We build battery-powered mobile robots, and each driven axis needs a compact 48 V servo motor with a holding brake and an angle sensor. A contract maker of small electric motors will build it for us, 10,000 a year.

1. Torque: 2.37 Nm continuous, up to 1,000 rpm, and 11.7 Nm for one second at standstill.
2. Our drive runs from 48 V DC and gives up to 10 A rms continuously and 50 A for one second. Its brake output gives 24 V and 0.75 A.
3. With the power off, the motor must hold at least its continuous torque.
4. The shaft angle must be known at power-up, in steps of 0.01 degrees or finer. The drive must also be able to read the winding temperature.
5. One cable serves everything. Its plug fits an M23 x 1 thread and has four power and four signal contacts; sensor supply (7 to 12 V) and data share one pair. The outlet sits on top and must turn by hand at least 120 degrees either way from straight back. It arrives covered.
6. Mounting: 72 mm square flange, 60 H7 register 3 mm deep, four M5 screws on a 75 mm circle put in from the motor's side. Shaft end 14 k6 x 30 mm, plain, with an M5 centre thread.
7. Shaft loads: 300 N radially anywhere on the free end, 100 N axially either way.
8. Room: 80 mm wide, 125 mm high, 260 mm long, with shaft end and outlet (pointing back) but without the cable. Mass up to 3.5 kg.
9. It sits on an aluminium plate of 230 x 130 x 10 mm, in air up to 40 °C. Protection IP54.
10. Our workshop must be able to change the angle sensor without taking out the rotor.
11. The maker winds coils by machine and has nobody to insert or lace windings by hand.

**Design reasoning**

**What the torque asks of the winding**

The drive fixes the electrical side. 48 V DC gives 48/√6 = 19.6 V rms a phase, and I have 10 A continuously. At 2.37 Nm I need at least 0.24 Nm/A, and the back-voltage at 1,000 rpm must still leave room.

I choose eight magnet poles and twelve teeth, each tooth with its own coil. The alternative is a distributed winding in a one-piece stator. Its coils span a pole, cross each other at the ends and have to be inserted and laced, which this maker can't staff. A single tooth lies open to the winding machine, so I split the stator into twelve teeth that meet in a tongue and groove.

A 64 mm stator fits the 72 mm body. With a 39 mm bore and a 38 mm rotor there is 0.5 mm of air. Taking 0.88 T for the warm gap field, the flux per pole is 0.64 × 0.88 × 15.3 × 62 mm = 0.53 mWb for a 62 mm stack. With 80 turns a coil, four coils in parallel per phase and a winding factor of 0.84 (0.87 for the coils, 0.97 for the offset between the magnet rows), that is about 0.30 Nm/A, or 2.4 Nm at 8 A. A 55 mm stack would need about 8.9 A for the rated torque, which means over a tenth more heat in a shorter motor, so 62 mm stays.

The wire is 0.5 mm. Each coil carries 2 A, which is 10.2 A/mm². A coil is 80 turns of about 0.155 m, or 1.11 ohm cold; a phase is a quarter of that, 0.385 ohm at 120 °C. The loss at 8 A is 3 × 8² × 0.385 = 74 W. For this loss I estimate 120 °C in the winding and 100 °C at the housing on the given plate, still to be tested. The released brake adds 12 W, the encoder 1 W and the iron its own loss, so both temperatures must be worked out again with these, and then the sums below that take an 80 K rise.

At peak I plan for 44.3 A. That takes 17.1 V of the 19.6 V at first and at least 1 V more by the end of the second, as the copper heats up, so cable and drive may drop 1.5 V a phase at most. Saturation eats into the torque; I estimate about 11.9 Nm warm. The margin is thin.

The rotor has two rows of eight magnets, turned 7.5 degrees against each other. Twelve teeth and eight poles cog every 15 degrees, so the rows work against each other. A glass band holds the magnets.

**A body that lets heat out and screws in**

The 74 W have to cross from steel to aluminium, so I shrink the stator into the housing. It is 0.09 mm larger than its 64 mm seat. An 80 K rise takes away 64 × 11.5e-6 × 80 = 0.06 mm. That leaves 0.03 mm of grip, or 0.015 mm in the largest JS7 seat; the stator's own tolerance, still to be set, must stay within that. Two pins in a tooth's back groove give the torque a positive path as well.

The housing is an aluminium extrusion, 110 mm long. A die-cast can would need draft: 1.5 degrees over 110 mm is 2.9 mm a side, against a wall of 4 mm at the flats and 2.6 mm at the stepped corners. An extrusion also brings the four tie-bolt holes with it. The two shields, full of pockets and bosses, are die-cast in A380, which pays at 10,000 a year, and only their fits, faces and holes are machined.

The M5 screws sit 26.5 mm from the middle each way, and their heads are 8.5 mm across. So the corners of the body are stepped in, to 22 mm behind the flange and 24 mm along the housing. The rear shield needs its room and steps out to 26.5 mm, which blocks a long straight driver. An angled key works.

Four M4 x 140 tie bolts clamp housing and shields together from the front, with 11.5 mm of thread in the rear shield. At 1.8 Nm each pulls about 2,250 N. Hot aluminium stretches them further, by at most 2,370 N, which gives 526 MPa in the thread, or about 570 MPa with the twist of tightening. Grade 8.8 yields at 640 MPa. Scatter in the friction can use up the difference, so the torque must be confirmed by tightening trials with the threadlocker.

**Where the rotor is held, and where the brake goes**

Between the shields, aluminium outgrows steel by 110 × 11.5e-6 × 80 = 0.10 mm. One bearing must locate and the other must float. The brake gap is only 0.2 mm, so a brake at the floating end would lose or gain half its gap with heat. I put the brake between the winding and the rear bearing and let that bearing, a 6201, locate the rotor. Only the brake's 19 mm of steel then lies between bearing and gap. A shim picked at assembly sets the gap.

The front bearing is a 6203 with 1 mm of room behind it. A wave spring presses the rotor back with 150 N, more than the 100 N pull, so the play is always taken up the same way. In the other direction the rear bearing takes 250 N.

With 300 N at the shaft's tip, 47 mm ahead of the front bearing's middle, that bearing sees 300 × 167.8/120.8 = 417 N, under a tenth of its static rating. The rear one has the shorter life: 117 N across and 250 N along the shaft count as about 460 N, which gives (6,900/460)³ = 3,400 million turns, over 50,000 hours at 1,000 rpm. The shaft is C45. Its weakest section is the 13.5 mm groove at the flange face: 300 × 30 Nmm gives 37 MPa in bending and the peak torque 24 MPa in shear. Even if the groove's corners triple both, 112 MPa is under half of C45's fatigue strength in bending, about 250 MPa, and 73 MPa is well below its shear yield, about 175 MPa.

The brake is a bought permanent-magnet unit of 3.2 Nm that 24 V and 0.5 A release. Its hub is pressed on the shaft; I estimate that the fit carries 7 Nm or more, to be proved.

**Getting eight wires out through one plug**

Three phases and earth fill the power contacts; sensor and brake fill the signal contacts. Nothing is left for the temperature, so the PT1000 goes to the encoder, which sends its reading with the data.

Loose leads from the winding would have to pass the turning brake armature and be joined by hand. Instead, the coil ends are wrapped round stiff pins, and these are soldered into a ring-shaped board that makes the star connection. A moulded post on the board carries five pins past the brake and through the rear shield's wall. Behind it the wires plug in; only the earth lead is screwed on, to the shield.

The encoder, an 18-bit absolute unit, sits last on the shaft, on a 1:10 cone under one M4 screw. A thin spring coupling takes its torque and lets it move slightly. The outlet is a bought M23 swivel elbow with a push-on cap.

**Building it and opening it again**

The rotor is built up on the shaft, banded and balanced, and the front shield goes on. The teeth are wound, closed to a circle between two pegged rings, joined to the board, varnished and shrunk into the hot housing. This is lowered over the rotor on guides. Brake hub, rear shield with bearing and brake field, and tie bolts follow; then plugs, encoder, connector and cover.

To change the encoder, the workshop takes off the cover (four screws), the encoder's plug and the two screws of its coupling. The cone grips by itself, so the encoder's hollow shaft has an M10 thread for jacking it off: the central screw is loosened by one turn, and an M10 screw is driven in against its head. Tightened to 1.2 Nm, the central screw draws the cone on with about 1,500 N, which at a friction of 0.15 presses the cone's faces together with 1,500/(0.15 + 0.05) = 7,500 N. Even if the friction has doubled, 7,500 × (0.3 − 0.05) = 1,875 N frees it. That takes about 2.6 Nm on a greased M10 screw, and the brake holds the shaft against 3.2 Nm. The rotor stays in, but the new encoder must be zeroed. The tie bolts' heads lie under the mounting face, so anything deeper means dismounting the motor.

**Against the brief**

1. Continuous torque: about 2.4 Nm calculated at 8 A, to be tested on the plate; on a thinner bracket it will be less. At 1,000 rpm the back-voltage is 10.5 V and the resistance takes 3.1 V, which leaves √(19.6² − 13.6²) = 14.1 V for the winding's reactance, whose voltage stands at right angles to both; to be tested. Peak: about 11.9 Nm estimated, to be tested with the real cable.
2. Currents: not yet met for the peak; met for the brake, with 0.5 A. The planned 8 A and 44.3 A lie within the drive's limits, but depend on the torque tests. The drive's peak must be set to 45 A rms at most. At standstill one phase can then carry up to 64 A for that second. The plug inside the motor is rated for a 45 A peak and could overheat: before release it must give way, with its pins and terminals, to a type rated for at least 64 A for one second, which may need a wider post and wider openings in the shield and the brake's flange. The type and these widths are still to be worked out; the model has the 45 A plug with its pins and terminals. The outlet's contacts are rated for 30 A continuously, so both are to be tested with that current.
3. Holding: not yet shown. The brake's rating of 3.2 Nm exceeds the 2.37 Nm, but its magnets weaken with heat, so its maker must state the least torque at the housing's final temperature, 100 °C or more; the hub's fit is to be proved.
4. Angle: met, 360/2^18 = 0.0014 degrees. Winding temperature: met, through the encoder.
5. Cable: met; the outlet turns 150 degrees either way and arrives capped.
6. Mounting: met, with a 60 j6 pilot 2.5 mm high, 5.8 mm holes and the shaft end as asked.
7. Shaft loads: met, with the stresses and bearing forces above.
8. Room: met, 72 mm wide, 113 mm high and 232 mm long. Mass: met. I aimed at 2.8 kg, but the pieces add up to about 3.1 kg.
9. IP54: to be tested. The body's joints have O-rings or a gasket, but the shaft passage relies on the front bearing's own seals. The 40 °C air is part of the torque test.
10. Encoder change: met by the sum above. The rotor stays in, and an M10 thread jacks the encoder off its cone; its removal is to be tested.
11. Labour: met; each coil is wound by machine on its tooth, and the board replaces hand joints.

design.py (build123d, millimetres) builds the pieces and their assembly, and ends with product, the parts list, where each made piece names the folder of its shop programs. Its other words: bodies: what moves as one, the first standing still; joins: how the copies of a body hold; joints: a tree, each at 0 in the pose drawn; holds_by: the pair that keeps a setting, or hand, or load; cables: drawn only; order: each copy with the way it comes from, and how far; show: about six seconds of the product at work; stands: false if it is held, hung or bolted down; mounted: what a wall, door or bench holds; part_of: the larger machine; carries: the load of its use; yearly: how many are made in a year; spec: the ratings, loads, sizes and flows of such a product; drives: what moves each axis; tolerances: datums, sizes and fits that matter, by piece. Part 1 of 3:

FILE: design.py
"""Permanent-magnet servo motor, 72 mm flange, 48 V, with holding brake and one-cable encoder."""

import math

from build123d import *

# Motor coordinates: z is the depth behind the flange face, y points up to the connector.

# Body
HALF = 36
EDGE_R, ROOT_R = 2, 1.5
NECK_STEP, HOUSING_STEP, REAR_STEP = 22, 24, 26.5  # corner steps, from the middle
FRONT_JOINT, REAR_JOINT, REAR_FACE, LENGTH = 23, 133, 176, 180
TIE_CIRCLE, TIE_ANGLE, TIE_HOLE, TIE_LENGTH = 72, 59, 4.5, 140
TIE_SINK_D, TIE_SINK = 7.6, 4.5
DOWEL_ANGLE, DOWEL_D, DOWEL_LENGTH, DOWEL_IN = 31, 4, 10, 6
DOWEL_SLIP, DOWEL_DEPTHS = 4.05, (5.5, 7)  # in the shields, in the housing
SPIGOT_LENGTH, SPIGOT_PLAY = 4.5, 0.03
CORD, GLAND_DEPTH, GLAND_WIDTH, GLAND_FROM = 1.5, 1.15, 2, 1  # O-ring grooves
LEAD_IN, EDGE_BREAK = 0.5, 0.3
CORE_DRAFT = 1.5
SHUT_OFF = 3  # degrees, by which a face leans where the halves of a mould shut on each other

# Front shield: IEC 60072 flange, pilot 60 j6, four holes for M5 on a 75 circle
PLATE, PLATE_R, PLATE_DRAFT, PLATE_RISE = 7, 4.5, 0.15, 0.3
NECK_HALF, NECK_BLEND, NECK_RAMP, NECK_FALL = (35.9, 35.7), 8.5, (19, 22), 0.2
NECK_FOOT = 22.2  # clears the 8.5 head of an M5 socket screw
PILOT_D, PILOT_HEIGHT = 60, 2.5
RECESS_D, RECESS_FLOOR, RECESS_R = 55.5, 0.6, 3
MOUNT_CIRCLE, MOUNT_HOLE = 75, 5.8
SPOT_FACE_D, SPOT_FACE_AT, SPOT_FACE = 9, PLATE - 0.3, 3  # square seats for the mounting screws' heads
FRONT_BEARING, FRONT_BEARING_AT, SPRING_ROOM = (17, 40, 12), 11, 2  # it floats, with the wave spring between it and the circlip
FLOAT_PLAY, FLOAT_ROOM = 0.02, 1  # in its seat, and behind it
FRONT_SHOULDER = FRONT_BEARING_AT + FRONT_BEARING[2] + FLOAT_ROOM
CIRCLIP_GROOVE_D, CIRCLIP_GROOVE, CIRCLIP = 42.5, 1.85, 1.75  # DIN 472, 40
CIRCLIP_AT = FRONT_BEARING_AT - SPRING_ROOM - CIRCLIP
FRONT_HUB_D, FRONT_HUB_BORE, FRONT_HUB_END = 46.5, 35, 26.5
FRONT_ROOM_D, FRONT_ROOM_FLOOR, FRONT_RIB = 58.8, 4.5, 2
CORED_D, CORED_DEPTH = 3.8, 17  # lightening holes

# Housing
STATOR_SEAT, REAR_SEAT, EXTRUDED_BORE = 64, 63, 62
KEY_PIN_D, KEY_PIN, KEY_PIN_TIGHT, KEY_PIN_R = 3, 4, 0.02, 31.45  # two pins under the nameplate stand in a tooth's groove and clock the stator
KEY_PINS_AT = (53, 88)

# Rear shield and cover
REAR_PARTING, NOSE_TAPER, REAR_TAPER = 140, 0.2, 0.5
BULKHEAD, REAR_WALL, TIE_BOSS = 137, 2.8, 3.4
REAR_BEARING, BEARING_PROUD = (12, 32, 10), 0.2  # it locates the rotor, and stands proud so that the brake's flange clamps its outer ring
REAR_BEARING_AT = REAR_JOINT - BEARING_PROUD
REAR_SHOULDER = REAR_BEARING_AT + REAR_BEARING[2]
REAR_HUB_END, REAR_HUB_D, REAR_HUB_BORE = 146, 38, 24
BOSS_CIRCLE, BOSS_D, BOSS_END, BRAKE_BOSS_END = 50, 6.4, 156, 144.5
BOSS_RIB, BOSS_RIB_END = 3.5, 143
BRAKE_ANGLES, ARM_ANGLES, EARTH_ANGLE = (30, 150, 270), (0, 180), 30
WINDOW_R, WINDOW_WIDTH, WINDOW_HALF_ANGLE = 24.8, 6.8, 32  # to the middle of its round ends
PAD_HALF, PAD_END = 23, 174  # the milled face under the connector
PAD_HOLE = 14
PAD_RIB, PAD_RIB_DEPTH, PAD_RIB_END = 6, 8.5, 171.5  # they keep the connector's screw holes blind
BUSH_SEAT, BUSH_BORE, BUSH = (16, 1), 12.4, 4.5
GASKET, GASKET_SQUEEZED, GASKET_INSET, GASKET_WEB, COVER_STOP_D = 1, 0.8, 0.2, 1.5, 4.8
COVER, GASKET_HOLE = LENGTH - REAR_FACE - GASKET_SQUEEZED, COVER_STOP_D + 0.2
COVER_TAB = (10, 1.6, 2.4)
M3_HOLE = 3.4
M3_TAP = (3, 0.5, 6.5, 8)  # size, pitch, thread depth, drilled depth
PAD_TAP = (3, 0.5, 5.8, 6.8)
M4_TAP = (4, 0.7, 13, 15)
ENCODER_TAP, ENCODER_SINK_D = (4, 0.7, 10, 12.5), 5
CENTRE_TAP = (5, 0.8, 12.5, 17)  # DIN 332-D M5

# Stator
TEETH, SHEET, STACK, STACK_AT = 12, 0.5, 62, 36.5
SHEETS = round(STACK / SHEET)
SHRINK_FIT = 0.09  # in a JS7 seat, so that the warm housing still grips
STATOR_R, BORE_R = (STATOR_SEAT + SHRINK_FIT) / 2, 19.5
TOOTH_HALF, YOKE_Y, SHOE_Y, SHOE_SLOPE, SHOE_HALF, TIP_ANGLE = 2.7, 28, 20.7, 20, 3.9, 10.8
TONGUE_R, TONGUE_HALF, TONGUE = 30.5, 0.9, 0.6
BACK_GROOVE, SLOT_R = (KEY_PIN_D + 0.1, 0.7), 0.3
PEG_CIRCLE, PEG_D, PEG_LENGTH, PEG_PLAY, PEG_LUG_D = 60.4, 1.2, 3, 0.1, 1.8
INTERLOCKS, INTERLOCK_D, INTERLOCK = (22.3, 25.8), 1.6, 0.25
LINER, LINER_OVER, LINER_LEGS = 0.2, 1, (2.2, 4)
CAP_RADII, CAP_HEIGHTS, CAP_HALF, CAP_POCKET = (19.7, 30), (6.5, 8.5), 6.2, (2.8, 5.5, 2.4)
TURNS, WIRE_D, COIL_GAP = 80, 0.5, 0.15
TAIL_X, TAIL_SLOT, TAIL_SLOT_FLOOR, WRAP = 4.2, 1.2, 5.5, 1.1
COIL_PIN_X, COIL_PIN_Y, COIL_PIN_D, COIL_PIN, COIL_PIN_IN, PIN_TIGHT = 2.2, 28.95, 0.8, 8, 4, 0.08
RING_RADII, RING, GATE_FLAT = (30.1, 31.3), 3, 0.35
POST_ANGLES, POST_WIDTH = (15, 75, 135, 195, 255, 315), 4
HOOK_ANGLES, HOOK_WIDTH, HOOK_TIP, BARB = (45, 165, 285), 3, 1.8, 0.5
BOARD_AT, BOARD, BOARD_D, BOARD_BORE = 10, 1.6, 61.6, 44
BOARD_KEY_ANGLE, BOARD_KEY, BOARD_NOTCH = 255, 1.6, 0.7
COIL_HOLE, PHASE_HOLE, SENSE_HOLE, SENSOR_HOLE = 1.1, 1.8, 1, 0.8
HEADER_R, PHASE_PITCH, SENSE_PITCH, BRAKE_PITCH = 24.8, 3.5, 2, 3
SENSE_ANGLE, SENSOR_ANGLE, SENSOR_D, SENSOR_AT = -23, -45, 2.6, 5.4
HEADER_RADII, HEADER_ANGLES, HEADER_STEM, HEADER_WALL, HEADER_FIN = (22.1, 27.8), (74, 122), 24, 1.3, 2
HEADER_PEG_D, HEADER_PEG = 1.3, 2
HEADER_HEIGHT, PLUG_IN, PLUG_OUT, PLUG_PLAY = 7, 5, 4, 0.05
LATCH_AT, LATCH, LATCH_WIDTH, LATCH_BARB = 3, 0.7, 1.6, 0.4
LATCH_ARM, LATCH_ROOT, LATCH_ROOM = 0.5, 0.8, 1.2
PHASE_PIN, PAIR_PIN, PIN_TAIL, PIN_TOP = 1.6, 0.8, 2.4, 6
PHASE_TERMINAL, PAIR_TERMINAL = 2.5, 1.3
PHASE_PLUG, PAIR_PLUG, ENCODER_PLUG, SOCKET_WALL = (10.6, 3.6), (4.2, 2.4), (6.4, 2.4), 0.7
BRAKE_PLUG = (5.2, 2.4)  # too wide for the sensor's socket

# Rotor
POLES, STAGGER = 8, 7.5
CORE_R, CORE_BORE, RIB = 15.3, 20, (0.9, 0.6)
KEY_WIDTH, KEY_DEPTH, KEY_PLAY = 3, 1, 0.05
ROTOR_INTERLOCK_CIRCLE, ROTOR_INTERLOCK_D = 25.2, 2
MAGNET, MAGNET_EDGE, MAGNET_PLAY, GLUE, BAND = 3.5, 1.3, 0.1, 0.05, 0.2
BALANCE_D, BALANCE, BALANCE_RELIEF = 33, 4, (28, 0.4)
BALANCE_BORE = CORE_BORE - 0.02  # tighter than the packs, as warm brass grows away from the shaft

# Shaft: end 14 k6 x 30 to DIN 748
END_D, END_LENGTH, END_CHAMFER = 14, 30, 0.8
CENTRE_SINK_D, CENTRE_GUIDE_D, CENTRE_GUIDE = 8.1, 5.3, 4
SNAP_GROOVE_D, SNAP_GROOVE, SNAP_D, SNAP = 11.4, 1.1, 14.2, 1  # behind the rear bearing
K5, S6, PRESS = 0.01, 0.04, 0.04
COLLAR_D, HUB_SEAT_D, WAIST_D = 23, 17, 16.6  # a 6203 needs a shoulder of 21.2, a 6201 of 16.2
JOURNAL_END, CONE_AT, CONE_LENGTH, CONE_D = 145.5, 152, 10, (9, 8)  # 1:10
RELIEF, RELIEF_DEPTH = 1.5, 0.25

# Brake, laid out from the locating bearing
SHIM, BRAKE_HUB, BRAKE_SPRING, ARMATURE, AIR_GAP, FIELD = 0.5, 6, 0.3, 3.5, 0.2, 19
BRAKE_D, BRAKE_FLANGE_D, BRAKE_FLANGE, BRAKE_BORE = 43, 57, 3, 21
POLE_RADII, RIVET_CIRCLE, BRAKE_HUB_D, BRAKE_MAGNET = (14.3, 18.5), 33, 24, 2.5
BRAKE_RELIEF, BRAKE_NOTCH = (27, 0.6), (71, 126)  # clear of the bearing's inner ring and seal; and of the phase header
FIELD_AT = REAR_BEARING_AT - FIELD
ARMATURE_AT = FIELD_AT - AIR_GAP - ARMATURE
HUB_FACE = ARMATURE_AT - BRAKE_SPRING
HUB_AT, HUB_SEAT_END = HUB_FACE - BRAKE_HUB - SHIM, HUB_FACE + 1
BRAKE_SOCKET_ANGLE, BRAKE_SOCKET = -28, 11

# Encoder
ENCODER_AT, ENCODER_D, ENCODER, ENCODER_SHAFT_D = 153, 36, 22.5, 13
ENCODER_SCREW_AT, ENCODER_SOCKET_AT = 165, 171
JACK_D, JACK_PITCH, JACK_FROM, JACK_TO = 10, 1.5, ENCODER - 2, ENCODER - 7  # thread in the hollow shaft: a screw in it presses on the loosened central screw and frees the cone
ARM, ARM_WIDTH, ARM_BEND, ARM_RING_AT, ARM_RING_RADII = 0.25, 7, 0.8, 148, (14.5, 18)
ARM_LEG_X, ARM_PAD_Y, ARM_PAD_AT, ARM_PAD, ARM_STUD_D, ARM_STUD_PITCH = 20, 19, 159, 4, 1.6, 3.6

# Earth lug
LUG, LUG_REACH, LUG_WASHER = 0.8, 11, 0.5

# Connector: M23 x 1 angled receptacle, flange holes on a 19.8 square; x along its barrel, z up from the pad
SWIVEL_AT, SWIVEL_RANGE = 158, 150
BASE, BASE_PLATE, BASE_BLOCK, BASE_TOP, BASE_PITCH = 25.4, 3, 10, 12, 19.8
BASE_SHOULDER = 35  # degrees, by which the block falls away from its neck
NECK_R, BARREL_R, BARREL_Z, SPINE_Z, SPINE_HALF = 12.7, 13, 27.5, 41, 5
NOSE_X, COLLAR_X, COLLAR_R, THREAD_D, MOUTH_X = -15, (19, 23), 13.9, 23, 42.5
SEAM = [(18, 12.6), (-6.6, 34), (-10, 33.8), (-14, 36.6), (-20, 36.6)]
SHELL_SCREW_X, NOSE_CORNER, NOSE_R = -11.4, 8, 6
ARROW_X, ARROW = 16, (3.5, 3.4, 0.3)  # the mark by which the cable's plug is lined up
FLUTES, FLUTE_R = [(24, 13.5, -3), (46, 13.5, -5), (57, 13.7, -1)], 1  # angle, radius, start
SWIVEL_D, SWIVEL_BORE, SWIVEL_FLOOR, SWIVEL_FOOT = 18, 13, 2, 2.8
SWIVEL_CLIP_AT, SWIVEL_SEAL_AT, BARREL_BORE = 4, 7.5, 20.4
INSERT_X, INSERT, CONTACT_X = 20, 11, 15
POWER_PINS = [(-6.2, 0.5), (-2.5, 5.2), (2.5, 5.2), (6.2, 0.5)]  # U, V, W, earth
SIGNAL_PINS = [(-4.5, -4.5), (-1.5, -5.8), (1.5, -5.8), (4.5, -4.5)]  # encoder, brake
DUST_CAP_D, DUST_CAP, DUST_CAP_WALL, DUST_CAP_BEAD = 25.8, 21, 1.4, (27, 1.8)
DUST_CAP_AT = 23.3
CAP_RIBS, CAP_RIB_ANGLE, CAP_RIB_RADII = 6, 12, (0.4, 0.65)
CAP_GRIP = 0.4  # by which the soft cap is tight on the thread

# Labels
FILM, LABEL_R = 0.15, 2.5
WARNING_LABEL, WARNING_LABEL_AT = (45, 25), 46  # one clear film carries both warning signs
NAMEPLATE, NAMEPLATE_AT = (60, 30), 78

ON_ZERO = (Align.CENTER, Align.CENTER, Align.MIN)
UNDER_ZERO = (Align.CENTER, Align.CENTER, Align.MAX)


def polar(r, angle):
    return r * math.cos(math.radians(angle)), r * math.sin(math.radians(angle))


def lean(height, degrees=CORE_DRAFT):
    return height * math.tan(math.radians(degrees))


TIE_HOLES = [polar(TIE_CIRCLE / 2, TIE_ANGLE + 90 * k) for k in range(4)]
MOUNT_HOLES = [polar(MOUNT_CIRCLE / 2, 45 + 90 * k) for k in range(4)]
DOWEL = polar(TIE_CIRCLE / 2, DOWEL_ANGLE)
BRAKE_HOLES = [polar(BOSS_CIRCLE / 2, a) for a in BRAKE_ANGLES]
ARM_HOLES = [polar(BOSS_CIRCLE / 2, a) for a in ARM_ANGLES]
EARTH_HOLE = polar(BOSS_CIRCLE / 2, EARTH_ANGLE)
BASE_HOLES = [(x * BASE_PITCH / 2, y * BASE_PITCH / 2) for x, y in ((1, 1), (-1, 1), (-1, -1), (1, -1))]
PAD = Plane(origin=(0, HALF, SWIVEL_AT), x_dir=(0, 0, 1), z_dir=(0, 1, 0))
TOOTH_TURNS = [360 / TEETH * k for k in range(TEETH)]


def half_section(points, radii=None):
    """A closed (radius, z) outline to revolve about z; radii rounds the corners of those numbers."""
    with BuildSketch(Plane.XZ) as section:
        Polygon(*points, align=None)
        for k, r in (radii or {}).items():
            fillet(section.vertices().sort_by_distance((*points[k], 0))[0], r)
    return section.sketch


def stepped_square(z, half, step, fall=0):
    """The body's section: a square whose corners are stepped in to clear the mounting screws; fall is draft for side slides."""
    corner = [(half, step - fall), (step, step), (step, half)]
    upper = [*corner, *[(-x, y) for x, y in corner[::-1]]]
    with BuildSketch(Plane.XY.offset(z)) as section:
        with BuildLine():
            FilletPolyline(*upper, *[(-x, -y) for x, y in upper], radius=[EDGE_R, ROOT_R, EDGE_R] * 4, close=True)
        make_face()
    return section.sketch


def drilled(d, depth, point=140):
    """What a drill takes, from z = 0 down."""
    with BuildPart() as hole:
        revolve(half_section([(0, 0), (d / 2, 0), (d / 2, -depth), (0, -depth - lean(d / 2, 90 - point / 2))]), Axis.Z)
    return hole.part


def tapped(size, pitch, thread, depth):
    """A blind tapped hole, from z = 0 down."""
    with BuildPart() as hole:
        add(drilled(size - pitch, depth))
        Cylinder(size / 2, thread, align=UNDER_ZERO)
    return hole.part


def from_front(z):
    """A face at depth z that looks toward the shaft end; x and y keep their meaning in front_spots."""
    return Plane(origin=(0, 0, z), x_dir=(1, 0, 0), z_dir=(0, 0, -1))


def front_spots(z, spots):
    return [from_front(z).location * Pos(x, -y) for x, y in spots]


def spigot(seat, bore, z, way):
    """A shield's spigot with its O-ring groove and lead-in, standing on the joint face at z."""
    r, root = (seat - SPIGOT_PLAY) / 2, seat / 2 - GLAND_DEPTH
    steps = [(bore / 2, 0), (r, 0), (r, GLAND_FROM), (root, GLAND_FROM), (root, GLAND_FROM + GLAND_WIDTH), (r, GLAND_FROM + GLAND_WIDTH),
             (r, SPIGOT_LENGTH - LEAD_IN), (r - LEAD_IN, SPIGOT_LENGTH), (bore / 2, SPIGOT_LENGTH)]
    return half_section([(x, z + way * h) for x, h in steps])


# Shields, housing and cover

def flange_outline(z=0, grow=0):
    with BuildSketch(Plane.XY.offset(z)) as outline:
        side = 2 * (HALF - PLATE_DRAFT + grow)
        RectangleRounded(side, side, PLATE_R + grow)
    return outline.sketch


def front_skin(back=FRONT_JOINT):
    with BuildPart() as skin:
        add(flange_outline())
        with BuildSketch(Plane.XY.offset(PLATE)):
            RectangleRounded(2 * HALF, 2 * HALF, PLATE_R)
        with BuildSketch(Plane.XY.offset(PLATE + PLATE_RISE)):
            RectangleRounded(2 * (NECK_STEP - EDGE_R), 2 * (HALF - PLATE_RISE), PLATE_R)
        loft(ruled=True)
        half = lambda z: NECK_HALF[0] + (NECK_HALF[1] - NECK_HALF[0]) * (z - PLATE) / (FRONT_JOINT - PLATE)
        rows = [(PLATE, NECK_FOOT), (NECK_BLEND, NECK_STEP), (NECK_RAMP[0], NECK_STEP), (NECK_RAMP[1], HOUSING_STEP - 0.3), (back, HOUSING_STEP - 0.3)]
        loft([stepped_square(z, half(z), step, NECK_FALL) for z, step in rows], ruled=True)
    return skin.part


def front_recess():
    r, top = RECESS_D / 2, -PILOT_HEIGHT
    return half_section([(0, top - 1), (r + 0.25, top - 1), (r - 0.75, RECESS_FLOOR), (0, RECESS_FLOOR)], {2: RECESS_R})


def front_room():
    """What the die's core leaves between hub and wall: a ribbed ring pocket, and four lightening holes, one of which is reamed for the dowel."""
    mouth = FRONT_JOINT + SPIGOT_LENGTH + 1
    outer, hub = FRONT_ROOM_D / 2, FRONT_HUB_D / 2
    with BuildPart() as room:
        revolve(half_section([(0, mouth), (outer, mouth), (outer - lean(mouth - FRONT_ROOM_FLOOR), FRONT_ROOM_FLOOR),
                              (hub + lean(FRONT_HUB_END - FRONT_ROOM_FLOOR), FRONT_ROOM_FLOOR), (hub, FRONT_HUB_END), (0, FRONT_HUB_END)],
                             {2: 1.5, 3: 1.5, 4: 0.8}), Axis.Z)
        with BuildSketch(Plane.XY.offset(FRONT_ROOM_FLOOR - 1)):
            with PolarLocations((outer + hub) / 2, 4, 45):
                Rectangle(10, FRONT_RIB + 1)
        extrude(amount=FRONT_JOINT - FRONT_ROOM_FLOOR - 1, taper=CORE_DRAFT, mode=Mode.SUBTRACT)
        with Locations(*[(*polar(TIE_CIRCLE / 2, DOWEL_ANGLE + 90 * k), FRONT_JOINT + 1) for k in range(4)]):
            Cone(CORED_D / 2 - lean(CORED_DEPTH), CORED_D / 2, CORED_DEPTH, align=UNDER_ZERO)
    return room.part


def make_front_shield():
    seat, groove = (FRONT_BEARING[1] + FLOAT_PLAY) / 2, (CIRCLIP_AT, CIRCLIP_AT + CIRCLIP_GROOVE)
    with BuildPart() as shield:
        add(front_skin())
        with BuildPart(mode=Mode.SUBTRACT):  # the flange's broken edge
            Box(3 * HALF, 3 * HALF, 1, align=ON_ZERO)
            extrude(flange_outline(1, 1 - EDGE_BREAK), -1, taper=45, mode=Mode.SUBTRACT)
        revolve(half_section([(0, 0), (PILOT_D / 2, 0), (PILOT_D / 2, LEAD_IN - PILOT_HEIGHT), (PILOT_D / 2 - LEAD_IN, -PILOT_HEIGHT), (0, -PILOT_HEIGHT)]), Axis.Z)
        revolve(spigot(STATOR_SEAT, 0, FRONT_JOINT, 1), Axis.Z)
        revolve(front_recess(), Axis.Z, mode=Mode.SUBTRACT)
        with Locations((0, 0, -PILOT_HEIGHT)):  # the recess's broken rim
            Cone(RECESS_D / 2 + EDGE_BREAK, RECESS_D / 2 + EDGE_BREAK - 1, 1, align=ON_ZERO, mode=Mode.SUBTRACT)
        add(front_room(), mode=Mode.SUBTRACT)
        revolve(half_section([(0, 0), (seat + 0.3 + RECESS_FLOOR, 0), (seat, RECESS_FLOOR + 0.3), (seat, groove[0]), (CIRCLIP_GROOVE_D / 2, groove[0]),
                              (CIRCLIP_GROOVE_D / 2, groove[1]), (seat, groove[1]), (seat, FRONT_SHOULDER), (FRONT_HUB_BORE / 2, FRONT_SHOULDER),
                              (FRONT_HUB_BORE / 2, FRONT_HUB_END + 1), (0, FRONT_HUB_END + 1)]), Axis.Z, mode=Mode.SUBTRACT)
        with Locations(*front_spots(0, MOUNT_HOLES)):
            CounterSinkHole(MOUNT_HOLE / 2, MOUNT_HOLE / 2 + EDGE_BREAK, PLATE + 1, 90)
        with BuildSketch(Plane.XY.offset(SPOT_FACE_AT)):  # spot faces, open to the corners
            with PolarLocations(MOUNT_CIRCLE / 2 + SPOT_FACE_D, 4, 45):
                SlotCenterToCenter(2 * SPOT_FACE_D, SPOT_FACE_D)
        extrude(amount=SPOT_FACE, mode=Mode.SUBTRACT)
        with Locations(*front_spots(0, TIE_HOLES)):
            CounterBoreHole(TIE_HOLE / 2, TIE_SINK_D / 2, TIE_SINK, FRONT_JOINT)
            CounterSinkHole(TIE_HOLE / 2, TIE_SINK_D / 2 + EDGE_BREAK, TIE_SINK, 90)
        with Locations((*DOWEL, FRONT_JOINT)):
            add(drilled(DOWEL_SLIP, DOWEL_DEPTHS[0], 118), mode=Mode.SUBTRACT)
    return shield.part


def housing_section():
    with BuildSketch() as section:
        add(stepped_square(0, HALF, HOUSING_STEP))
        Circle(EXTRUDED_BORE / 2, mode=Mode.SUBTRACT)
        with Locations(*TIE_HOLES):
            Circle(TIE_HOLE / 2, mode=Mode.SUBTRACT)
    return section.sketch


HOUSING = REAR_JOINT - FRONT_JOINT
STATOR_STOP = STACK_AT + STACK - FRONT_JOINT
SEAL_LEAD = (0.35, 0.9)  # lead-in for the O-rings


def make_housing():
    front, rear = STATOR_SEAT / 2, REAR_SEAT / 2
    with BuildPart() as housing:
        extrude(housing_section(), HOUSING)
        chamfer([edge for end in housing.faces().filter_by(Axis.Z) for edge in end.outer_wire().edges()], EDGE_BREAK)
        revolve(half_section([(0, 0), (front + SEAL_LEAD[0], 0), (front, SEAL_LEAD[1]), (front, STATOR_STOP), (rear, STATOR_STOP),
                              (rear, HOUSING - SEAL_LEAD[1]), (rear + SEAL_LEAD[0], HOUSING), (0, HOUSING)]), Axis.Z, mode=Mode.SUBTRACT)
        with Locations(*front_spots(0, [DOWEL]), Pos(*DOWEL, HOUSING)):
            add(drilled(DOWEL_D - K5, DOWEL_DEPTHS[1], 118), mode=Mode.SUBTRACT)
        with Locations(*[Plane((-HALF, 0, z - FRONT_JOINT), z_dir=(-1, 0, 0)) for z in KEY_PINS_AT]):
            Hole((KEY_PIN_D - KEY_PIN_TIGHT) / 2, HALF - KEY_PIN_R)
    return housing.part


def rear_skin(stock=0):
    """It falls away from the die's parting both ways; stock lengthens it at each end."""
    nose, tail = 1 + stock / (REAR_PARTING - REAR_JOINT), 1 + stock / (REAR_FACE - REAR_PARTING)
    rows = [(REAR_JOINT - stock, HALF - nose * NOSE_TAPER, REAR_STEP - nose * (REAR_STEP - HOUSING_STEP + NOSE_TAPER)), (REAR_PARTING, HALF, REAR_STEP),
            (REAR_FACE + stock, HALF - tail * REAR_TAPER, REAR_STEP - tail * REAR_TAPER)]
    with BuildPart() as skin:
        loft([stepped_square(*row) for row in rows], ruled=True)
    return skin.part


def rear_mouth(z=0, grow=0, boss=TIE_BOSS):
    """The outline of the encoder room: it follows the skin and goes round the four screw bosses."""
    half, step = HALF - REAR_TAPER - REAR_WALL + grow, REAR_STEP - REAR_TAPER - REAR_WALL + grow
    x, y = TIE_HOLES[0][0] - boss + grow, TIE_HOLES[0][1] - boss + grow
    quarter = [((half, step), 2), ((step, step), 1.5), ((step, y), 1), ((x, y), 3), ((x, half), 1)]
    with BuildSketch(Plane.XY.offset(z)) as mouth:
        corners = [(Vector(p).rotate(Axis.Z, 90 * k), r) for k in range(4) for p, r in quarter]
        with BuildLine():
            FilletPolyline(*[p for p, r in corners], radius=[r for p, r in corners], close=True)
        make_face()
    return mouth.sketch


def rear_room(stock=0):
    """What the die's core leaves behind the bulkhead."""
    mouth = REAR_FACE + 1
    with BuildPart() as room:
        loft([rear_mouth(BULKHEAD, -lean(REAR_FACE - BULKHEAD)), rear_mouth(mouth, lean(1))], ruled=True)
        with Locations((0, 0, REAR_HUB_END)):
            hub = REAR_HUB_END - BULKHEAD + 1
            Cone(REAR_HUB_D / 2 + lean(hub, 2), REAR_HUB_D / 2, hub, align=UNDER_ZERO, mode=Mode.SUBTRACT)
        for angle in (*BRAKE_ANGLES, *ARM_ANGLES):  # round posts, each with a low rib to the hub
            with BuildSketch(Plane.XY.offset(BULKHEAD - 1)):
                with Locations(polar(BOSS_CIRCLE / 2, angle)):
                    Circle(BOSS_D / 2 + lean(BOSS_END - BULKHEAD + 1, 2))
            extrude(amount=(BOSS_END + stock if angle in (*ARM_ANGLES, EARTH_ANGLE) else BRAKE_BOSS_END) - BULKHEAD + 1, taper=2, mode=Mode.SUBTRACT)
            with BuildSketch(Plane.XY.offset(BULKHEAD - 1)):
                with Locations(Rot(0, 0, angle) * Pos(REAR_HUB_D / 2 - 1, 0)):
                    Rectangle((BOSS_CIRCLE - REAR_HUB_D) / 2, BOSS_RIB, align=(Align.MIN, Align.CENTER))
            extrude(amount=BOSS_RIB_END - BULKHEAD + 1, taper=2, mode=Mode.SUBTRACT)
        for z, side in ((BULKHEAD - 1, 11), (BULKHEAD + 4, 10.5)):  # boss for the dowel
            with BuildSketch(Plane.XY.offset(z)):
                with Locations((DOWEL[0] + 2, DOWEL[1] + 2)):
                    RectangleRounded(side, side, 3)
        loft(ruled=True, mode=Mode.SUBTRACT)
        ribs = [(way * BASE_PITCH / 2, PAD_RIB, PAD_RIB_DEPTH) for way in (1, -1)]
        web = ((BASE_PITCH / 2 + TIE_HOLES[0][0]) / 2, 2 * PAD_RIB, PAD_RIB_DEPTH - 1)
        for x, width, depth in (*ribs, web):  # ribs under the connector, and a web from one to the screw boss
            for z, grow in ((BULKHEAD - 1, lean(PAD_RIB_END - BULKHEAD, CORE_DRAFT / 2)), (PAD_RIB_END, 0)):
                with BuildSketch(Plane.XY.offset(z)):
                    with Locations((x, HALF)):
                        RectangleRounded(width + 2 * grow, 2 * (depth + grow), 2.8)
            loft(ruled=True, mode=Mode.SUBTRACT)
    return room.part


def window_outline(z, stock=0):
    """The way through the bulkhead for the phase header and the brake's socket."""
    with BuildSketch(Plane.XY.offset(z)) as window:
        SlotArc(Edge.make_circle(WINDOW_R, start_angle=90 - WINDOW_HALF_ANGLE, end_angle=90 + WINDOW_HALF_ANGLE), WINDOW_WIDTH - 2 * stock)
    return window.sketch


def make_rear_shield():
    seat, nose = (REAR_BEARING[1] + K5) / 2, REAR_JOINT - SPIGOT_LENGTH
    pilot = BRAKE_FLANGE_D / 2
    with BuildPart() as shield:
        add(rear_skin())
        with Locations((0, HALF, REAR_PARTING)):
            Box(2 * PAD_HALF, 1, PAD_END - REAR_PARTING, align=(Align.CENTER, Align.MAX, Align.MIN))
        revolve(spigot(REAR_SEAT, 0, REAR_JOINT, -1), Axis.Z)
        add(rear_room(), mode=Mode.SUBTRACT)
        revolve(half_section([(0, nose), (pilot + LEAD_IN, nose), (pilot, nose + LEAD_IN), (pilot, REAR_JOINT), (seat + LEAD_IN, REAR_JOINT),
                              (seat, REAR_JOINT + LEAD_IN), (seat, REAR_SHOULDER), (REAR_HUB_BORE / 2, REAR_SHOULDER), (REAR_HUB_BORE / 2, BOSS_END),
                              (0, BOSS_END)]), Axis.Z, mode=Mode.SUBTRACT)
        extrude(window_outline(REAR_JOINT), BULKHEAD - REAR_JOINT, mode=Mode.SUBTRACT)
        with Locations(*front_spots(REAR_JOINT, TIE_HOLES)):
            add(tapped(*M4_TAP), mode=Mode.SUBTRACT)
        with Locations(*front_spots(REAR_JOINT, BRAKE_HOLES), *[Pos(*p, BOSS_END) for p in (*ARM_HOLES, EARTH_HOLE)], *[Pos(*p, REAR_FACE) for p in TIE_HOLES]):
            add(tapped(*M3_TAP), mode=Mode.SUBTRACT)
        with Locations(*front_spots(REAR_JOINT, [DOWEL])):
            add(drilled(DOWEL_SLIP, DOWEL_DEPTHS[0]), mode=Mode.SUBTRACT)
        with Locations(PAD):
            CounterBoreHole(PAD_HOLE / 2, BUSH_SEAT[0] / 2, BUSH_SEAT[1], PAD_RIB_DEPTH + 1)
            with Locations(*BASE_HOLES):
                add(tapped(*PAD_TAP), mode=Mode.SUBTRACT)
    return shield.part


def make_rear_cover():
    half, step = HALF - REAR_TAPER, REAR_STEP - REAR_TAPER
    length, width, height = COVER_TAB
    with BuildPart() as cover:
        extrude(stepped_square(0, half, step), COVER, taper=3)
        fillet(cover.edges().group_by(Axis.Z)[-1], 0.9)
        with BuildSketch(Plane.XY):  # tabs that pilot it in the shield
            with PolarLocations(half - REAR_WALL - 0.2 - width / 2, 4):
                RectangleRounded(width, length, 0.6)
        extrude(amount=-height, taper=6)
        with Locations(*TIE_HOLES):  # collars that take the screws' force and set the gasket's squeeze
            Cone(COVER_STOP_D / 2 - 0.05, COVER_STOP_D / 2, GASKET_SQUEEZED, align=UNDER_ZERO)
        with Locations(*[(*p, COVER) for p in TIE_HOLES]):
            CounterSinkHole(M3_HOLE / 2, 3.4, COVER + GASKET_SQUEEZED, 90)
    return cover.part


def gasket_outline():
    with BuildSketch() as outline:
        add(stepped_square(0, HALF - REAR_TAPER - GASKET_INSET, REAR_STEP - REAR_TAPER - GASKET_INSET))
        add(rear_mouth(boss=GASKET_HOLE / 2 + GASKET_WEB), mode=Mode.SUBTRACT)
        with Locations(*TIE_HOLES):
            Circle(GASKET_HOLE / 2, mode=Mode.SUBTRACT)
    return outline.sketch


def make_cover_gasket():
    with BuildPart() as gasket:
        extrude(gasket_outline(), GASKET)
    return gasket.part


# Stator: each tooth stands on +y, about the motor's axis

SHOE_TIP = (SHOE_HALF, SHOE_Y - lean(SHOE_HALF - TOOTH_HALF, SHOE_SLOPE))


def tooth_outline():
    side = 180 / TEETH
    joint = [(YOKE_Y / math.cos(math.radians(side)), 0), (TONGUE_R - TONGUE_HALF, 0), (TONGUE_R, -TONGUE), (TONGUE_R + TONGUE_HALF, 0), (STATOR_R, 0)]
    flank = [polar(BORE_R, 90 - TIP_ANGLE), SHOE_TIP, (TOOTH_HALF, SHOE_Y), (TOOTH_HALF, YOKE_Y)]
    right = [*flank, *[Vector(p).rotate(Axis.Z, 90 - side) for p in joint]]
    left = [*[(-x, y) for x, y in flank], *[Vector(p).rotate(Axis.Z, 90 + side) for p in joint]]
    with BuildSketch() as tooth:
        with BuildLine():
            Polyline(right)
            ThreePointArc(right[-1], (0, STATOR_R), left[-1])
            Polyline(left)
            ThreePointArc(left[0], (0, BORE_R), right[0])
        make_face()
        fillet([v for v in tooth.vertices() if abs(abs(v.X) - TOOTH_HALF) < 0.01], SLOT_R)
        with Locations((0, STATOR_R)):
            RectangleRounded(BACK_GROOVE[0], 2 * BACK_GROOVE[1], 0.1, mode=Mode.SUBTRACT)
    return tooth.sketch


def make_stator_lamination():
    with BuildPart() as lamination:
        extrude(tooth_outline(), SHEET)
        with Locations((0, PEG_CIRCLE / 2, SHEET)):
            Hole(PEG_D / 2)
        with Locations(*[(0, y, SHEET) for y in INTERLOCKS]):  # half-sheared interlocks: a peg above, a pit below
            Cylinder(INTERLOCK_D / 2, INTERLOCK, align=ON_ZERO)
        with Locations(*[(0, y) for y in INTERLOCKS]):
            Cylinder(INTERLOCK_D / 2, INTERLOCK, align=ON_ZERO, mode=Mode.SUBTRACT)
    return lamination.part


LINER_FROM = SHOE_Y + lean(2 * LINER, (90 - SHOE_SLOPE) / 2)
LINER_TO = YOKE_Y - 2 * LINER


def make_slot_liner():
    x = TOOTH_HALF + LINER / 2
    with BuildPart() as liner:
        with BuildSketch():
            with BuildLine():
                wall = Line((x, LINER_FROM), (x, LINER_TO))
                top = JernArc(wall @ 1, (0, 1), 1.5 * LINER, -90)
                PolarLine(top @ 1, LINER_LEGS[1], 0)
                foot = JernArc(wall @ 0, (0, -1), 1.5 * LINER, 90 - SHOE_SLOPE)
                PolarLine(foot @ 1, LINER_LEGS[0], -SHOE_SLOPE)
            trace(line_width=LINER)
        extrude(amount=STACK / 2 + LINER_OVER, both=True)
    return liner.part


def make_end_cap():
    inner, outer = CAP_RADII
    crown = LINER_OVER + LINER + TOOTH_HALF
    with BuildPart() as cap:
        with BuildSketch():  # inner cheek, on the tooth's shoe
            tip = SHOE_HALF - 0.3
            Polygon((tip, inner - 2), (tip, SHOE_Y - lean(tip - TOOTH_HALF, SHOE_SLOPE)), (TOOTH_HALF, SHOE_Y), (-TOOTH_HALF, SHOE_Y),
                    (-tip, SHOE_Y - lean(tip - TOOTH_HALF, SHOE_SLOPE)), (-tip, inner - 2), align=None)
            Circle(inner, mode=Mode.SUBTRACT)
        extrude(amount=CAP_HEIGHTS[0], taper=0.6)
        with BuildSketch():  # outer cheek, on the yoke
            Circle(outer)
            with Locations((0, YOKE_Y)):
                Rectangle(2 * CAP_HALF, 5, align=(Align.CENTER, Align.MIN), mode=Mode.INTERSECT)
            with Locations((0, PEG_CIRCLE / 2)):  # way for the retaining ring's lug
                Circle(PEG_LUG_D / 2 + 0.1, mode=Mode.SUBTRACT)
        extrude(amount=CAP_HEIGHTS[1], taper=0.6)
        with BuildSketch(Plane.XZ.offset(0.4 - SHOE_Y)):  # saddle that the wire runs over
            with Locations((0, crown - TOOTH_HALF)):
                Circle(TOOTH_HALF)
            Rectangle(2 * TOOTH_HALF, crown - TOOTH_HALF, align=(Align.CENTER, Align.MIN))
            Rectangle(2 * CAP_HALF, crown, align=(Align.CENTER, Align.MIN), mode=Mode.INTERSECT)
        extrude(amount=SHOE_Y - YOKE_Y - 0.8)
        with BuildSketch():
            with Locations((0, sum(INTERLOCKS) / 2)):
                RectangleRounded(*CAP_POCKET[:2], 0.8)
        extrude(amount=CAP_POCKET[2], taper=2, mode=Mode.SUBTRACT)
        with BuildSketch(Plane.XY.offset(TAIL_SLOT_FLOOR)):  # slots for the coil's ends
            with Locations((TAIL_X, COIL_PIN_Y), (-TAIL_X, COIL_PIN_Y)):
                Rectangle(TAIL_SLOT, 3)
        extrude(amount=CAP_HEIGHTS[1], taper=-2, mode=Mode.SUBTRACT)
        with Locations(*[(way * COIL_PIN_X, COIL_PIN_Y, CAP_HEIGHTS[1]) for way in (1, -1)]):
            Hole((COIL_PIN_D - PIN_TIGHT) / 2, COIL_PIN_IN)
    return cap.part


def pointed_pin(d, length, foot=0):
    with BuildPart() as pin:
        with Locations((0, 0, foot)):
            Cylinder(d / 2, length, align=ON_ZERO)
        chamfer(pin.edges().filter_by(GeomType.CIRCLE), d / 3)
    return pin.part


def make_coil_pin():
    return pointed_pin(COIL_PIN_D, COIL_PIN)


def make_coil():
    """The turns lie in layers and are drawn as their envelope; the winder wraps each end round a pin of the rear end cap."""
    x, y0, y1 = TOOTH_HALF + LINER, LINER_FROM, YOKE_Y - LINER
    reach = lambda y: lean(y, 180 / TEETH) - COIL_GAP
    straight = STACK / 2 + LINER_OVER
    with BuildPart() as coil:
        with BuildSketch() as side:
            Polygon((x, y0), (reach(y0), y0), (reach(y1), y1), (x, y1), align=None)
            chamfer(side.vertices(), 0.3)
        extrude(amount=straight)
        revolve(side.sketch.moved(Pos(0, 0, straight)), Axis((0, 0, straight), (0, -1, 0)), 90)
        mirror(about=Plane.XY)
        mirror(about=Plane.YZ)
        for way in (1, -1):
            start, wrap = STACK / 2 + TAIL_SLOT_FLOOR + WIRE_D, STACK / 2 + CAP_HEIGHTS[1] + WRAP / 2 + 0.1
            with BuildLine() as path:
                FilletPolyline((way * TAIL_X, y1 - 1, start), (way * TAIL_X, COIL_PIN_Y, start), (way * TAIL_X, COIL_PIN_Y, wrap),
                               (way * (COIL_PIN_X + COIL_PIN_D / 2 + WIRE_D / 2), COIL_PIN_Y, wrap), radius=WIRE_D)
            with BuildSketch(Plane(path.line @ 0, z_dir=(0, 1, 0))):
                Circle(WIRE_D / 2)
            sweep()
            with Locations((way * COIL_PIN_X, COIL_PIN_Y, wrap - WRAP / 2)):
                add(tube(COIL_PIN_D + 2 * WIRE_D, COIL_PIN_D + 0.04, WRAP))
    return coil.part


def make_retaining_ring():
    with BuildPart() as ring:
        with BuildSketch():
            Circle(RING_RADII[1])
            Circle(RING_RADII[0], mode=Mode.SUBTRACT)
        extrude(amount=RING, taper=1)
        with PolarLocations(PEG_CIRCLE / 2, TEETH):
            Cone(PEG_LUG_D / 2, PEG_LUG_D / 2 - lean(RING, 1), RING, align=ON_ZERO)
            Cylinder((PEG_D - PEG_PLAY) / 2, PEG_LENGTH, align=UNDER_ZERO)
        chamfer(ring.edges().group_by(Axis.Z)[0], 0.25)
    return ring.part


HOOK_FACE = BOARD_D / 2 - BOARD_NOTCH + 0.1


def hook_wedge():
    """A hook narrows toward its tip, flush with the mould's finger that forms its barb."""
    with BuildPart() as wedge:
        with BuildSketch():
            with Locations((HOOK_FACE, 0)):
                Rectangle(6, HOOK_WIDTH + 2 * lean(BOARD_AT + BOARD, SHUT_OFF))
        extrude(amount=BOARD_AT + BOARD + HOOK_TIP, taper=SHUT_OFF)
    return wedge.part


def hook_window():
    """The way of that finger, through the ring and up to the barb."""
    with BuildPart() as window:
        add(hook_wedge())
        Box(HOOK_FACE, 2 * HOOK_WIDTH, BOARD_AT + BOARD, align=(Align.MIN, Align.CENTER, Align.MIN), mode=Mode.INTERSECT)
    return window.part


def make_connection_ring():
    """The rear retaining ring: six posts carry the star board, three hooks hold it and a key clocks it."""
    inner, outer = RING_RADII[0] + 0.07, RING_RADII[1] - 0.13
    top, flat = BOARD_AT + BOARD, RING_RADII[1] - GATE_FLAT
    with BuildPart() as hook:
        with BuildSketch(Plane.XZ):
            Polygon((HOOK_FACE, RING), (outer, RING), (outer - 0.12, top + HOOK_TIP), (HOOK_FACE, top + HOOK_TIP), (HOOK_FACE - 0.1 - BARB, top + 0.4),
                    (HOOK_FACE - 0.1 - BARB, top), (HOOK_FACE - 0.1, top), align=None)
        extrude(amount=HOOK_WIDTH, both=True)
        add(hook_wedge(), mode=Mode.INTERSECT)
    with BuildPart() as ring:
        add(make_retaining_ring())
        with BuildSketch(Plane.YZ):  # a flat keeps the gate's vestige off the housing
            Polygon((flat, 0), (flat + 1, 0), (flat + 1, RING), (flat - lean(RING, 0.6), RING), align=None)
        extrude(amount=RING_RADII[1], both=True, mode=Mode.SUBTRACT)
        with BuildSketch(Plane.XY.offset(RING)):
            with Locations(*[Rot(0, 0, a) * Pos((inner + outer) / 2, 0) for a in POST_ANGLES]):
                Rectangle(outer - inner, POST_WIDTH)
        extrude(amount=BOARD_AT - RING, taper=0.6)
        with BuildSketch(Plane.XY.offset(BOARD_AT)):
            with Locations(Rot(0, 0, BOARD_KEY_ANGLE) * Pos((inner + outer) / 2, 0)):
                Rectangle(0.8, BOARD_KEY - 0.2)
        extrude(amount=BOARD, taper=1)
        with Locations(*[Rot(0, 0, a) for a in HOOK_ANGLES]):
            add(hook_window(), mode=Mode.SUBTRACT)
            add(hook.part)
    return ring.part


def on_board(x, y, turn):
    return tuple(Vector(x, y).rotate(Axis.Z, turn))[:2]


COIL_HOLES = [[on_board(x, COIL_PIN_Y, turn) for x in (COIL_PIN_X, -COIL_PIN_X)] for turn in TOOTH_TURNS]
PHASE_HOLES = [(x * PHASE_PITCH, HEADER_R) for x in (-1, 0, 1)]
SENSE_HOLES = [on_board(x * SENSE_PITCH / 2, HEADER_R, -SENSE_ANGLE) for x in (-1, 1)]
SENSOR_HOLES = [on_board(0, HEADER_R + y * SENSE_PITCH / 2, -SENSOR_ANGLE) for y in (-1, 1)]
HEADER_PEGS = [on_board(HEADER_R, way * HEADER_FIN / 2, angle) for way, angle in zip((1, -1), HEADER_ANGLES)]
BOARD_NOTCHES = {BOARD_KEY_ANGLE: BOARD_KEY + 0.2, **{angle: POST_WIDTH for angle in HOOK_ANGLES}}


def board_outline():
    with BuildSketch() as outline:
        Circle(BOARD_D / 2)
        Circle(BOARD_BORE / 2, mode=Mode.SUBTRACT)
        for angle, width in BOARD_NOTCHES.items():
            with Locations(Rot(0, 0, angle) * Pos(BOARD_D / 2, 0)):
                RectangleRounded(2 * BOARD_NOTCH, width, 0.5, mode=Mode.SUBTRACT)
    return outline.sketch


def make_star_board():
    with BuildPart() as board:
        extrude(board_outline(), BOARD)
        for spots, d in (([p for pair in COIL_HOLES for p in pair], COIL_HOLE), (PHASE_HOLES, PHASE_HOLE), (SENSE_HOLES, SENSE_HOLE), (SENSOR_HOLES, SENSOR_HOLE),
                         (HEADER_PEGS, HEADER_PEG_D + PEG_PLAY)):
            with Locations(*spots):
                Hole(d / 2)
    return board.part


def plug_section(size, grow=0):
    """A plug's outline; two bevelled corners key it."""
    with BuildSketch() as section:
        Rectangle(size[0] + 2 * grow, size[1] + 2 * grow)
        chamfer(section.vertices().group_by(Axis.Y)[-1], 0.7)
    return section.sketch


def plug_room(size):
    """What a socket leaves free, from its mouth down: the plug's way, a slot for its latch, and a window for the barb in the wall between them."""
    with BuildPart() as room:
        extrude(plug_section(size), -PLUG_IN)
        with Locations((0, 0, PLUG_PLAY - LATCH_AT)):
            Box(LATCH_WIDTH + 0.4, size[1] / 2 + SOCKET_WALL, LATCH + 0.2, align=(Align.CENTER, Align.MAX, Align.MAX))
        with Locations((0, -size[1] / 2 - SOCKET_WALL)):
            Box(LATCH_WIDTH + 0.4, LATCH_ROOM, PLUG_IN, align=(Align.CENTER, Align.MAX, Align.MAX))
    return room.part


def sector(radii, angles, inset=0):
    """Part of a ring, between two angles; inset draws both ends in."""
    with BuildSketch() as part:
        Circle(radii[1])
        Circle(radii[0], mode=Mode.SUBTRACT)
        for angle, way, side in zip(angles, (1, -1), (Align.MIN, Align.MAX)):
            with Locations(Rot(0, 0, angle) * Pos(0, way * inset)):
                Rectangle(3 * radii[1], 2 * radii[1], align=(Align.CENTER, side), mode=Mode.INTERSECT)
    return part.sketch


HEADER_TOP = HEADER_STEM + HEADER_HEIGHT
HEADER_SOCKETS = [(PHASE_PLUG, Pos(0, HEADER_R)), (PAIR_PLUG, Rot(0, 0, -SENSE_ANGLE) * Pos(0, HEADER_R))]


def latch_windows():
    """Slots in the header's inner wall; they narrow from under its sockets up to the ledges that the plugs' barbs catch."""
    height = HEADER_HEIGHT - LATCH_AT + PLUG_PLAY
    grow = lean(height, SHUT_OFF)
    with BuildPart() as windows:
        for size, place in HEADER_SOCKETS:
            with BuildSketch(Plane.XY.offset(HEADER_STEM)):
                with Locations(place * Pos(0, grow - size[1] / 2)):
                    Rectangle(LATCH_WIDTH + 0.4 + 2 * grow, 3, align=(Align.CENTER, Align.MAX))
            extrude(amount=height, taper=SHUT_OFF)
    return windows.part

def make_phase_header():
    """A stiff post on the star board. It carries the phase and sensor pins past the brake and through the bulkhead, to two sockets in the encoder room."""
    with BuildPart() as header:
        with BuildSketch(Plane.XY.offset(HEADER_STEM)):
            add(sector(HEADER_RADII, HEADER_ANGLES))
        extrude(amount=HEADER_HEIGHT, taper=0.6)
        chamfer(header.edges().group_by(Axis.Z)[-1], LEAD_IN)
        with BuildSketch(Plane.XY.offset(HEADER_STEM)):  # the stem is a channel
            add(sector(HEADER_RADII, HEADER_ANGLES))
            add(sector((HEADER_RADII[0] - 1, HEADER_RADII[1] - HEADER_WALL), HEADER_ANGLES, HEADER_FIN), mode=Mode.SUBTRACT)
        extrude(amount=-HEADER_STEM, taper=0.6)
        with Locations(*HEADER_PEGS):
            Cylinder(HEADER_PEG_D / 2, HEADER_PEG, align=UNDER_ZERO)
        chamfer(header.edges().group_by(Axis.Z)[0], 0.3)
        for size, place in HEADER_SOCKETS:
            with BuildSketch(Plane.XY.offset(HEADER_TOP - PLUG_IN)):
                with Locations(place):
                    add(plug_section(size))
            extrude(amount=PLUG_IN, taper=-0.6, mode=Mode.SUBTRACT)
        add(latch_windows(), mode=Mode.SUBTRACT)
        for spots, d in ((PHASE_HOLES, PHASE_PIN), (SENSE_HOLES, PAIR_PIN)):
            with Locations(*[(*p, HEADER_TOP) for p in spots]):
                Hole((d - PIN_TIGHT) / 2, HEADER_HEIGHT)
    return header.part


def terminal(d, pin_d):
    """A socket contact; its lead is crimped into the upper end."""
    with BuildPart() as socket:
        with Locations((0, 0, -PLUG_IN)):
            Cylinder(d / 2, PLUG_IN + PLUG_OUT, align=ON_ZERO)
        Cylinder(pin_d / 2, PLUG_IN, align=UNDER_ZERO, mode=Mode.SUBTRACT)
    return socket.part


def plug(size, reach, poles=0, pitch=0, terminal_d=0):
    """Its latch is a spring arm that hooks round the socket's wall; reach is from the plug's middle to the outside of that wall."""
    with BuildPart() as housing:
        extrude(plug_section(size, -PLUG_PLAY), -PLUG_IN)
        chamfer(housing.edges().group_by(Axis.Z)[0], 0.3)
        Box(size[0] + SOCKET_WALL, size[1] + SOCKET_WALL, PLUG_OUT, align=ON_ZERO)
        with BuildSketch(Plane.YZ):
            head, face, root, tip = -size[1] / 2, -reach - PLUG_PLAY, PLUG_OUT - LATCH_ROOT, -LATCH_AT - LATCH
            Polygon((head, PLUG_OUT), (face - LATCH_ARM, PLUG_OUT), (face - LATCH_ARM, tip), (face, tip), (LATCH_BARB - reach, -LATCH_AT),
                    (face, -LATCH_AT), (face, root), (head, root), align=None)
        extrude(amount=LATCH_WIDTH / 2, both=True)
        if poles:
            with GridLocations(pitch, 0, poles, 1):
                Hole(terminal_d / 2)
    return housing.part


def make_phase_pin():
    return pointed_pin(PHASE_PIN, PIN_TAIL + HEADER_STEM + PIN_TOP, -PIN_TAIL)


def make_sensor_pin():
    return pointed_pin(PAIR_PIN, PIN_TAIL + HEADER_STEM + PIN_TOP, -PIN_TAIL)


def make_brake_pin():
    return pointed_pin(PAIR_PIN, PIN_TAIL + PIN_TOP, -PIN_TAIL)


def make_phase_terminal():
    return terminal(PHASE_TERMINAL, PHASE_PIN)


def make_pair_terminal():
    return terminal(PAIR_TERMINAL, PAIR_PIN)


def make_phase_plug():
    return plug(PHASE_PLUG, HEADER_R - HEADER_RADII[0], 3, PHASE_PITCH, PHASE_TERMINAL)


def make_pair_plug():
    return plug(PAIR_PLUG, HEADER_R - HEADER_RADII[0], 2, SENSE_PITCH, PAIR_TERMINAL)


def make_brake_plug():
    return plug(BRAKE_PLUG, BRAKE_PLUG[1] / 2 + SOCKET_WALL, 2, BRAKE_PITCH, PAIR_TERMINAL)


def make_encoder_plug():
    return plug(ENCODER_PLUG, ENCODER_PLUG[1] / 2 + SOCKET_WALL)


def make_winding_sensor():
    with BuildPart() as sensor:
        Cylinder(SENSOR_D / 2, 4, rotation=(90, 0, 0))
        fillet(sensor.edges().filter_by(GeomType.CIRCLE), 0.6)
        with GridLocations(0, SENSE_PITCH, 1, 2):
            Cylinder(0.25, BOARD_AT + BOARD + 0.6 - SENSOR_AT, align=ON_ZERO)
    return sensor.part


# Rotor but for the shaft's end

def rotor_outline():
    """The key stands half the stagger off a pole, so a pack that is turned over gives the second row."""
    with BuildSketch() as outline:
        Circle(CORE_R)
        with PolarLocations(CORE_R, POLES, 90 + STAGGER / 2 + 180 / POLES):
            Rectangle(2 * RIB[1], RIB[0])
        Circle(CORE_BORE / 2, mode=Mode.SUBTRACT)
        with Locations((0, CORE_BORE / 2)):
            Rectangle(KEY_WIDTH - KEY_PLAY, 2 * KEY_DEPTH)
    return outline.sketch


ROTOR_INTERLOCKS = [polar(ROTOR_INTERLOCK_CIRCLE / 2, 45 + 90 * k) for k in range(4)]


def make_rotor_lamination():
    with BuildPart() as lamination:
        extrude(rotor_outline(), SHEET)
        with Locations(*[(*p, SHEET) for p in ROTOR_INTERLOCKS]):
            Cylinder(ROTOR_INTERLOCK_D / 2, INTERLOCK, align=ON_ZERO)
        with Locations(*ROTOR_INTERLOCKS):
            Cylinder(ROTOR_INTERLOCK_D / 2, INTERLOCK, align=ON_ZERO, mode=Mode.SUBTRACT)
    return lamination.part


def make_magnet():
    seat = CORE_R + GLUE
    half = 180 / POLES - math.degrees((RIB[0] / 2 + MAGNET_PLAY) / seat)
    foot, edge = [polar(seat, 90 + s * half) for s in (-1, 1)], [polar(seat + MAGNET_EDGE, 90 + s * half) for s in (-1, 1)]
    with BuildPart() as magnet:
        with BuildSketch():
            with BuildLine():
                ThreePointArc(foot[0], (0, seat), foot[1])
                Line(foot[1], edge[1])
                ThreePointArc(edge[1], (0, CORE_R + MAGNET), edge[0])
                Line(edge[0], foot[0])
            make_face()
        extrude(amount=STACK / 2 - 2 * MAGNET_PLAY)
    return magnet.part


def tube(outer_d, bore, length):
    with BuildPart() as ring:
        with BuildSketch():
            Circle(outer_d / 2)
            Circle(bore / 2, mode=Mode.SUBTRACT)
        extrude(amount=length)
    return ring.part


def make_rotor_band():
    return tube(2 * (CORE_R + MAGNET + BAND), 2 * (CORE_R + MAGNET), STACK)


def make_balance_ring():
    r, bore, relief, depth = BALANCE_D / 2, BALANCE_BORE / 2, BALANCE_RELIEF[0] / 2, BALANCE_RELIEF[1]
    with BuildPart() as ring:
        revolve(half_section([(relief + depth, 0), (r - 0.3, 0), (r, 0.3), (r, BALANCE - 0.3), (r - 0.3, BALANCE), (bore + 0.3, BALANCE), (bore, BALANCE - 0.3),
                              (bore, depth + 0.3), (bore + 0.3, depth), (relief, depth)]), Axis.Z)
    return ring.part


COLLAR_AT, CORE_SEAT_AT = FRONT_BEARING_AT + FRONT_BEARING[2], STACK_AT - BALANCE
SHAFT_END = CONE_AT + CONE_LENGTH
# Ground seats: diameter, from, to
SEATS = [(END_D + K5, -END_LENGTH, 0), (FRONT_BEARING[0] + K5, 0, COLLAR_AT), (CORE_BORE + PRESS, CORE_SEAT_AT, HUB_AT),
         (HUB_SEAT_D + S6, HUB_AT, HUB_SEAT_END), (REAR_BEARING[0] + K5, REAR_BEARING_AT, JOURNAL_END)]
# Grooves: root diameter, from, width
GROOVES = [(END_D - 2 * RELIEF_DEPTH, -RELIEF, RELIEF), (FRONT_BEARING[0] - 2 * RELIEF_DEPTH, COLLAR_AT - RELIEF, RELIEF),
           (CORE_BORE - 2 * RELIEF_DEPTH, CORE_SEAT_AT, RELIEF), (HUB_SEAT_D - 2 * RELIEF_DEPTH, HUB_AT, RELIEF),
           (REAR_BEARING[0] - 2 * RELIEF_DEPTH, REAR_BEARING_AT, RELIEF), (SNAP_GROOVE_D, REAR_SHOULDER, SNAP_GROOVE)]
CONE = [(CONE_D[0] / 2, JOURNAL_END + 2.5), (CONE_D[0] / 2, CONE_AT), (CONE_D[1] / 2, SHAFT_END)]
KEYWAY_FLOOR, KEYWAY_FROM = CORE_BORE / 2 - KEY_DEPTH - 0.2, STACK_AT - 0.3


def shaft_profile(stock=0):
    """Radius and depth from the shaft end to the encoder cone; stock is left on the seats for grinding."""
    end, front, core, hub, rear = [d / 2 + stock for d, *_ in SEATS]
    collar, waist, c = COLLAR_D / 2, WAIST_D / 2, LEAD_IN
    return [(end - END_CHAMFER, -END_LENGTH), (end, END_CHAMFER - END_LENGTH), (end, 0), (front - 0.3, 0), (front, 0.3), (front, COLLAR_AT),
            (collar - c, COLLAR_AT), (collar, COLLAR_AT + c), (collar, CORE_SEAT_AT - c), (collar - c, CORE_SEAT_AT), (core, CORE_SEAT_AT),
            (core, HUB_AT - 0.8), (core - 0.3, HUB_AT), (hub, HUB_AT), (hub, HUB_SEAT_END), (waist, HUB_SEAT_END + 1), (waist, REAR_BEARING_AT),
            (rear, REAR_BEARING_AT), (rear, JOURNAL_END), *[(r + stock, z) for r, z in CONE]]


def make_shaft():
    with BuildPart() as shaft:
        revolve(half_section([(0, -END_LENGTH), *shaft_profile(), (0, SHAFT_END)]), Axis.Z)
        for root, z, width in GROOVES:
            with Locations((0, 0, z)):
                add(tube(COLLAR_D + 1, root, width), mode=Mode.SUBTRACT)
        with BuildSketch(Plane.XZ.offset(-KEYWAY_FLOOR)):
            SlotCenterPoint((0, (KEYWAY_FROM + HUB_AT) / 2), (0, KEYWAY_FROM), KEY_WIDTH)
        extrude(amount=-2, mode=Mode.SUBTRACT)
        with Locations(from_front(-END_LENGTH)):
            add(tapped(*CENTRE_TAP), mode=Mode.SUBTRACT)
            add(drilled(CENTRE_GUIDE_D, CENTRE_GUIDE), mode=Mode.SUBTRACT)
            Cone(0, CENTRE_SINK_D / 2, lean(CENTRE_SINK_D / 2, 60), align=UNDER_ZERO, mode=Mode.SUBTRACT)
        with Locations((0, 0, SHAFT_END)):
            add(tapped(*ENCODER_TAP), mode=Mode.SUBTRACT)
            Cone(0, ENCODER_SINK_D / 2, lean(ENCODER_SINK_D / 2, 60), align=UNDER_ZERO, mode=Mode.SUBTRACT)
    return shaft.part


# Bearings, rings and springs

def ball_track(size, play=0):
    bore, outside, width = size
    with BuildPart() as track:
        with Locations((0, 0, width / 2)):
            Torus((bore + outside) / 4, 0.15 * (outside - bore) + play)
    return track.part
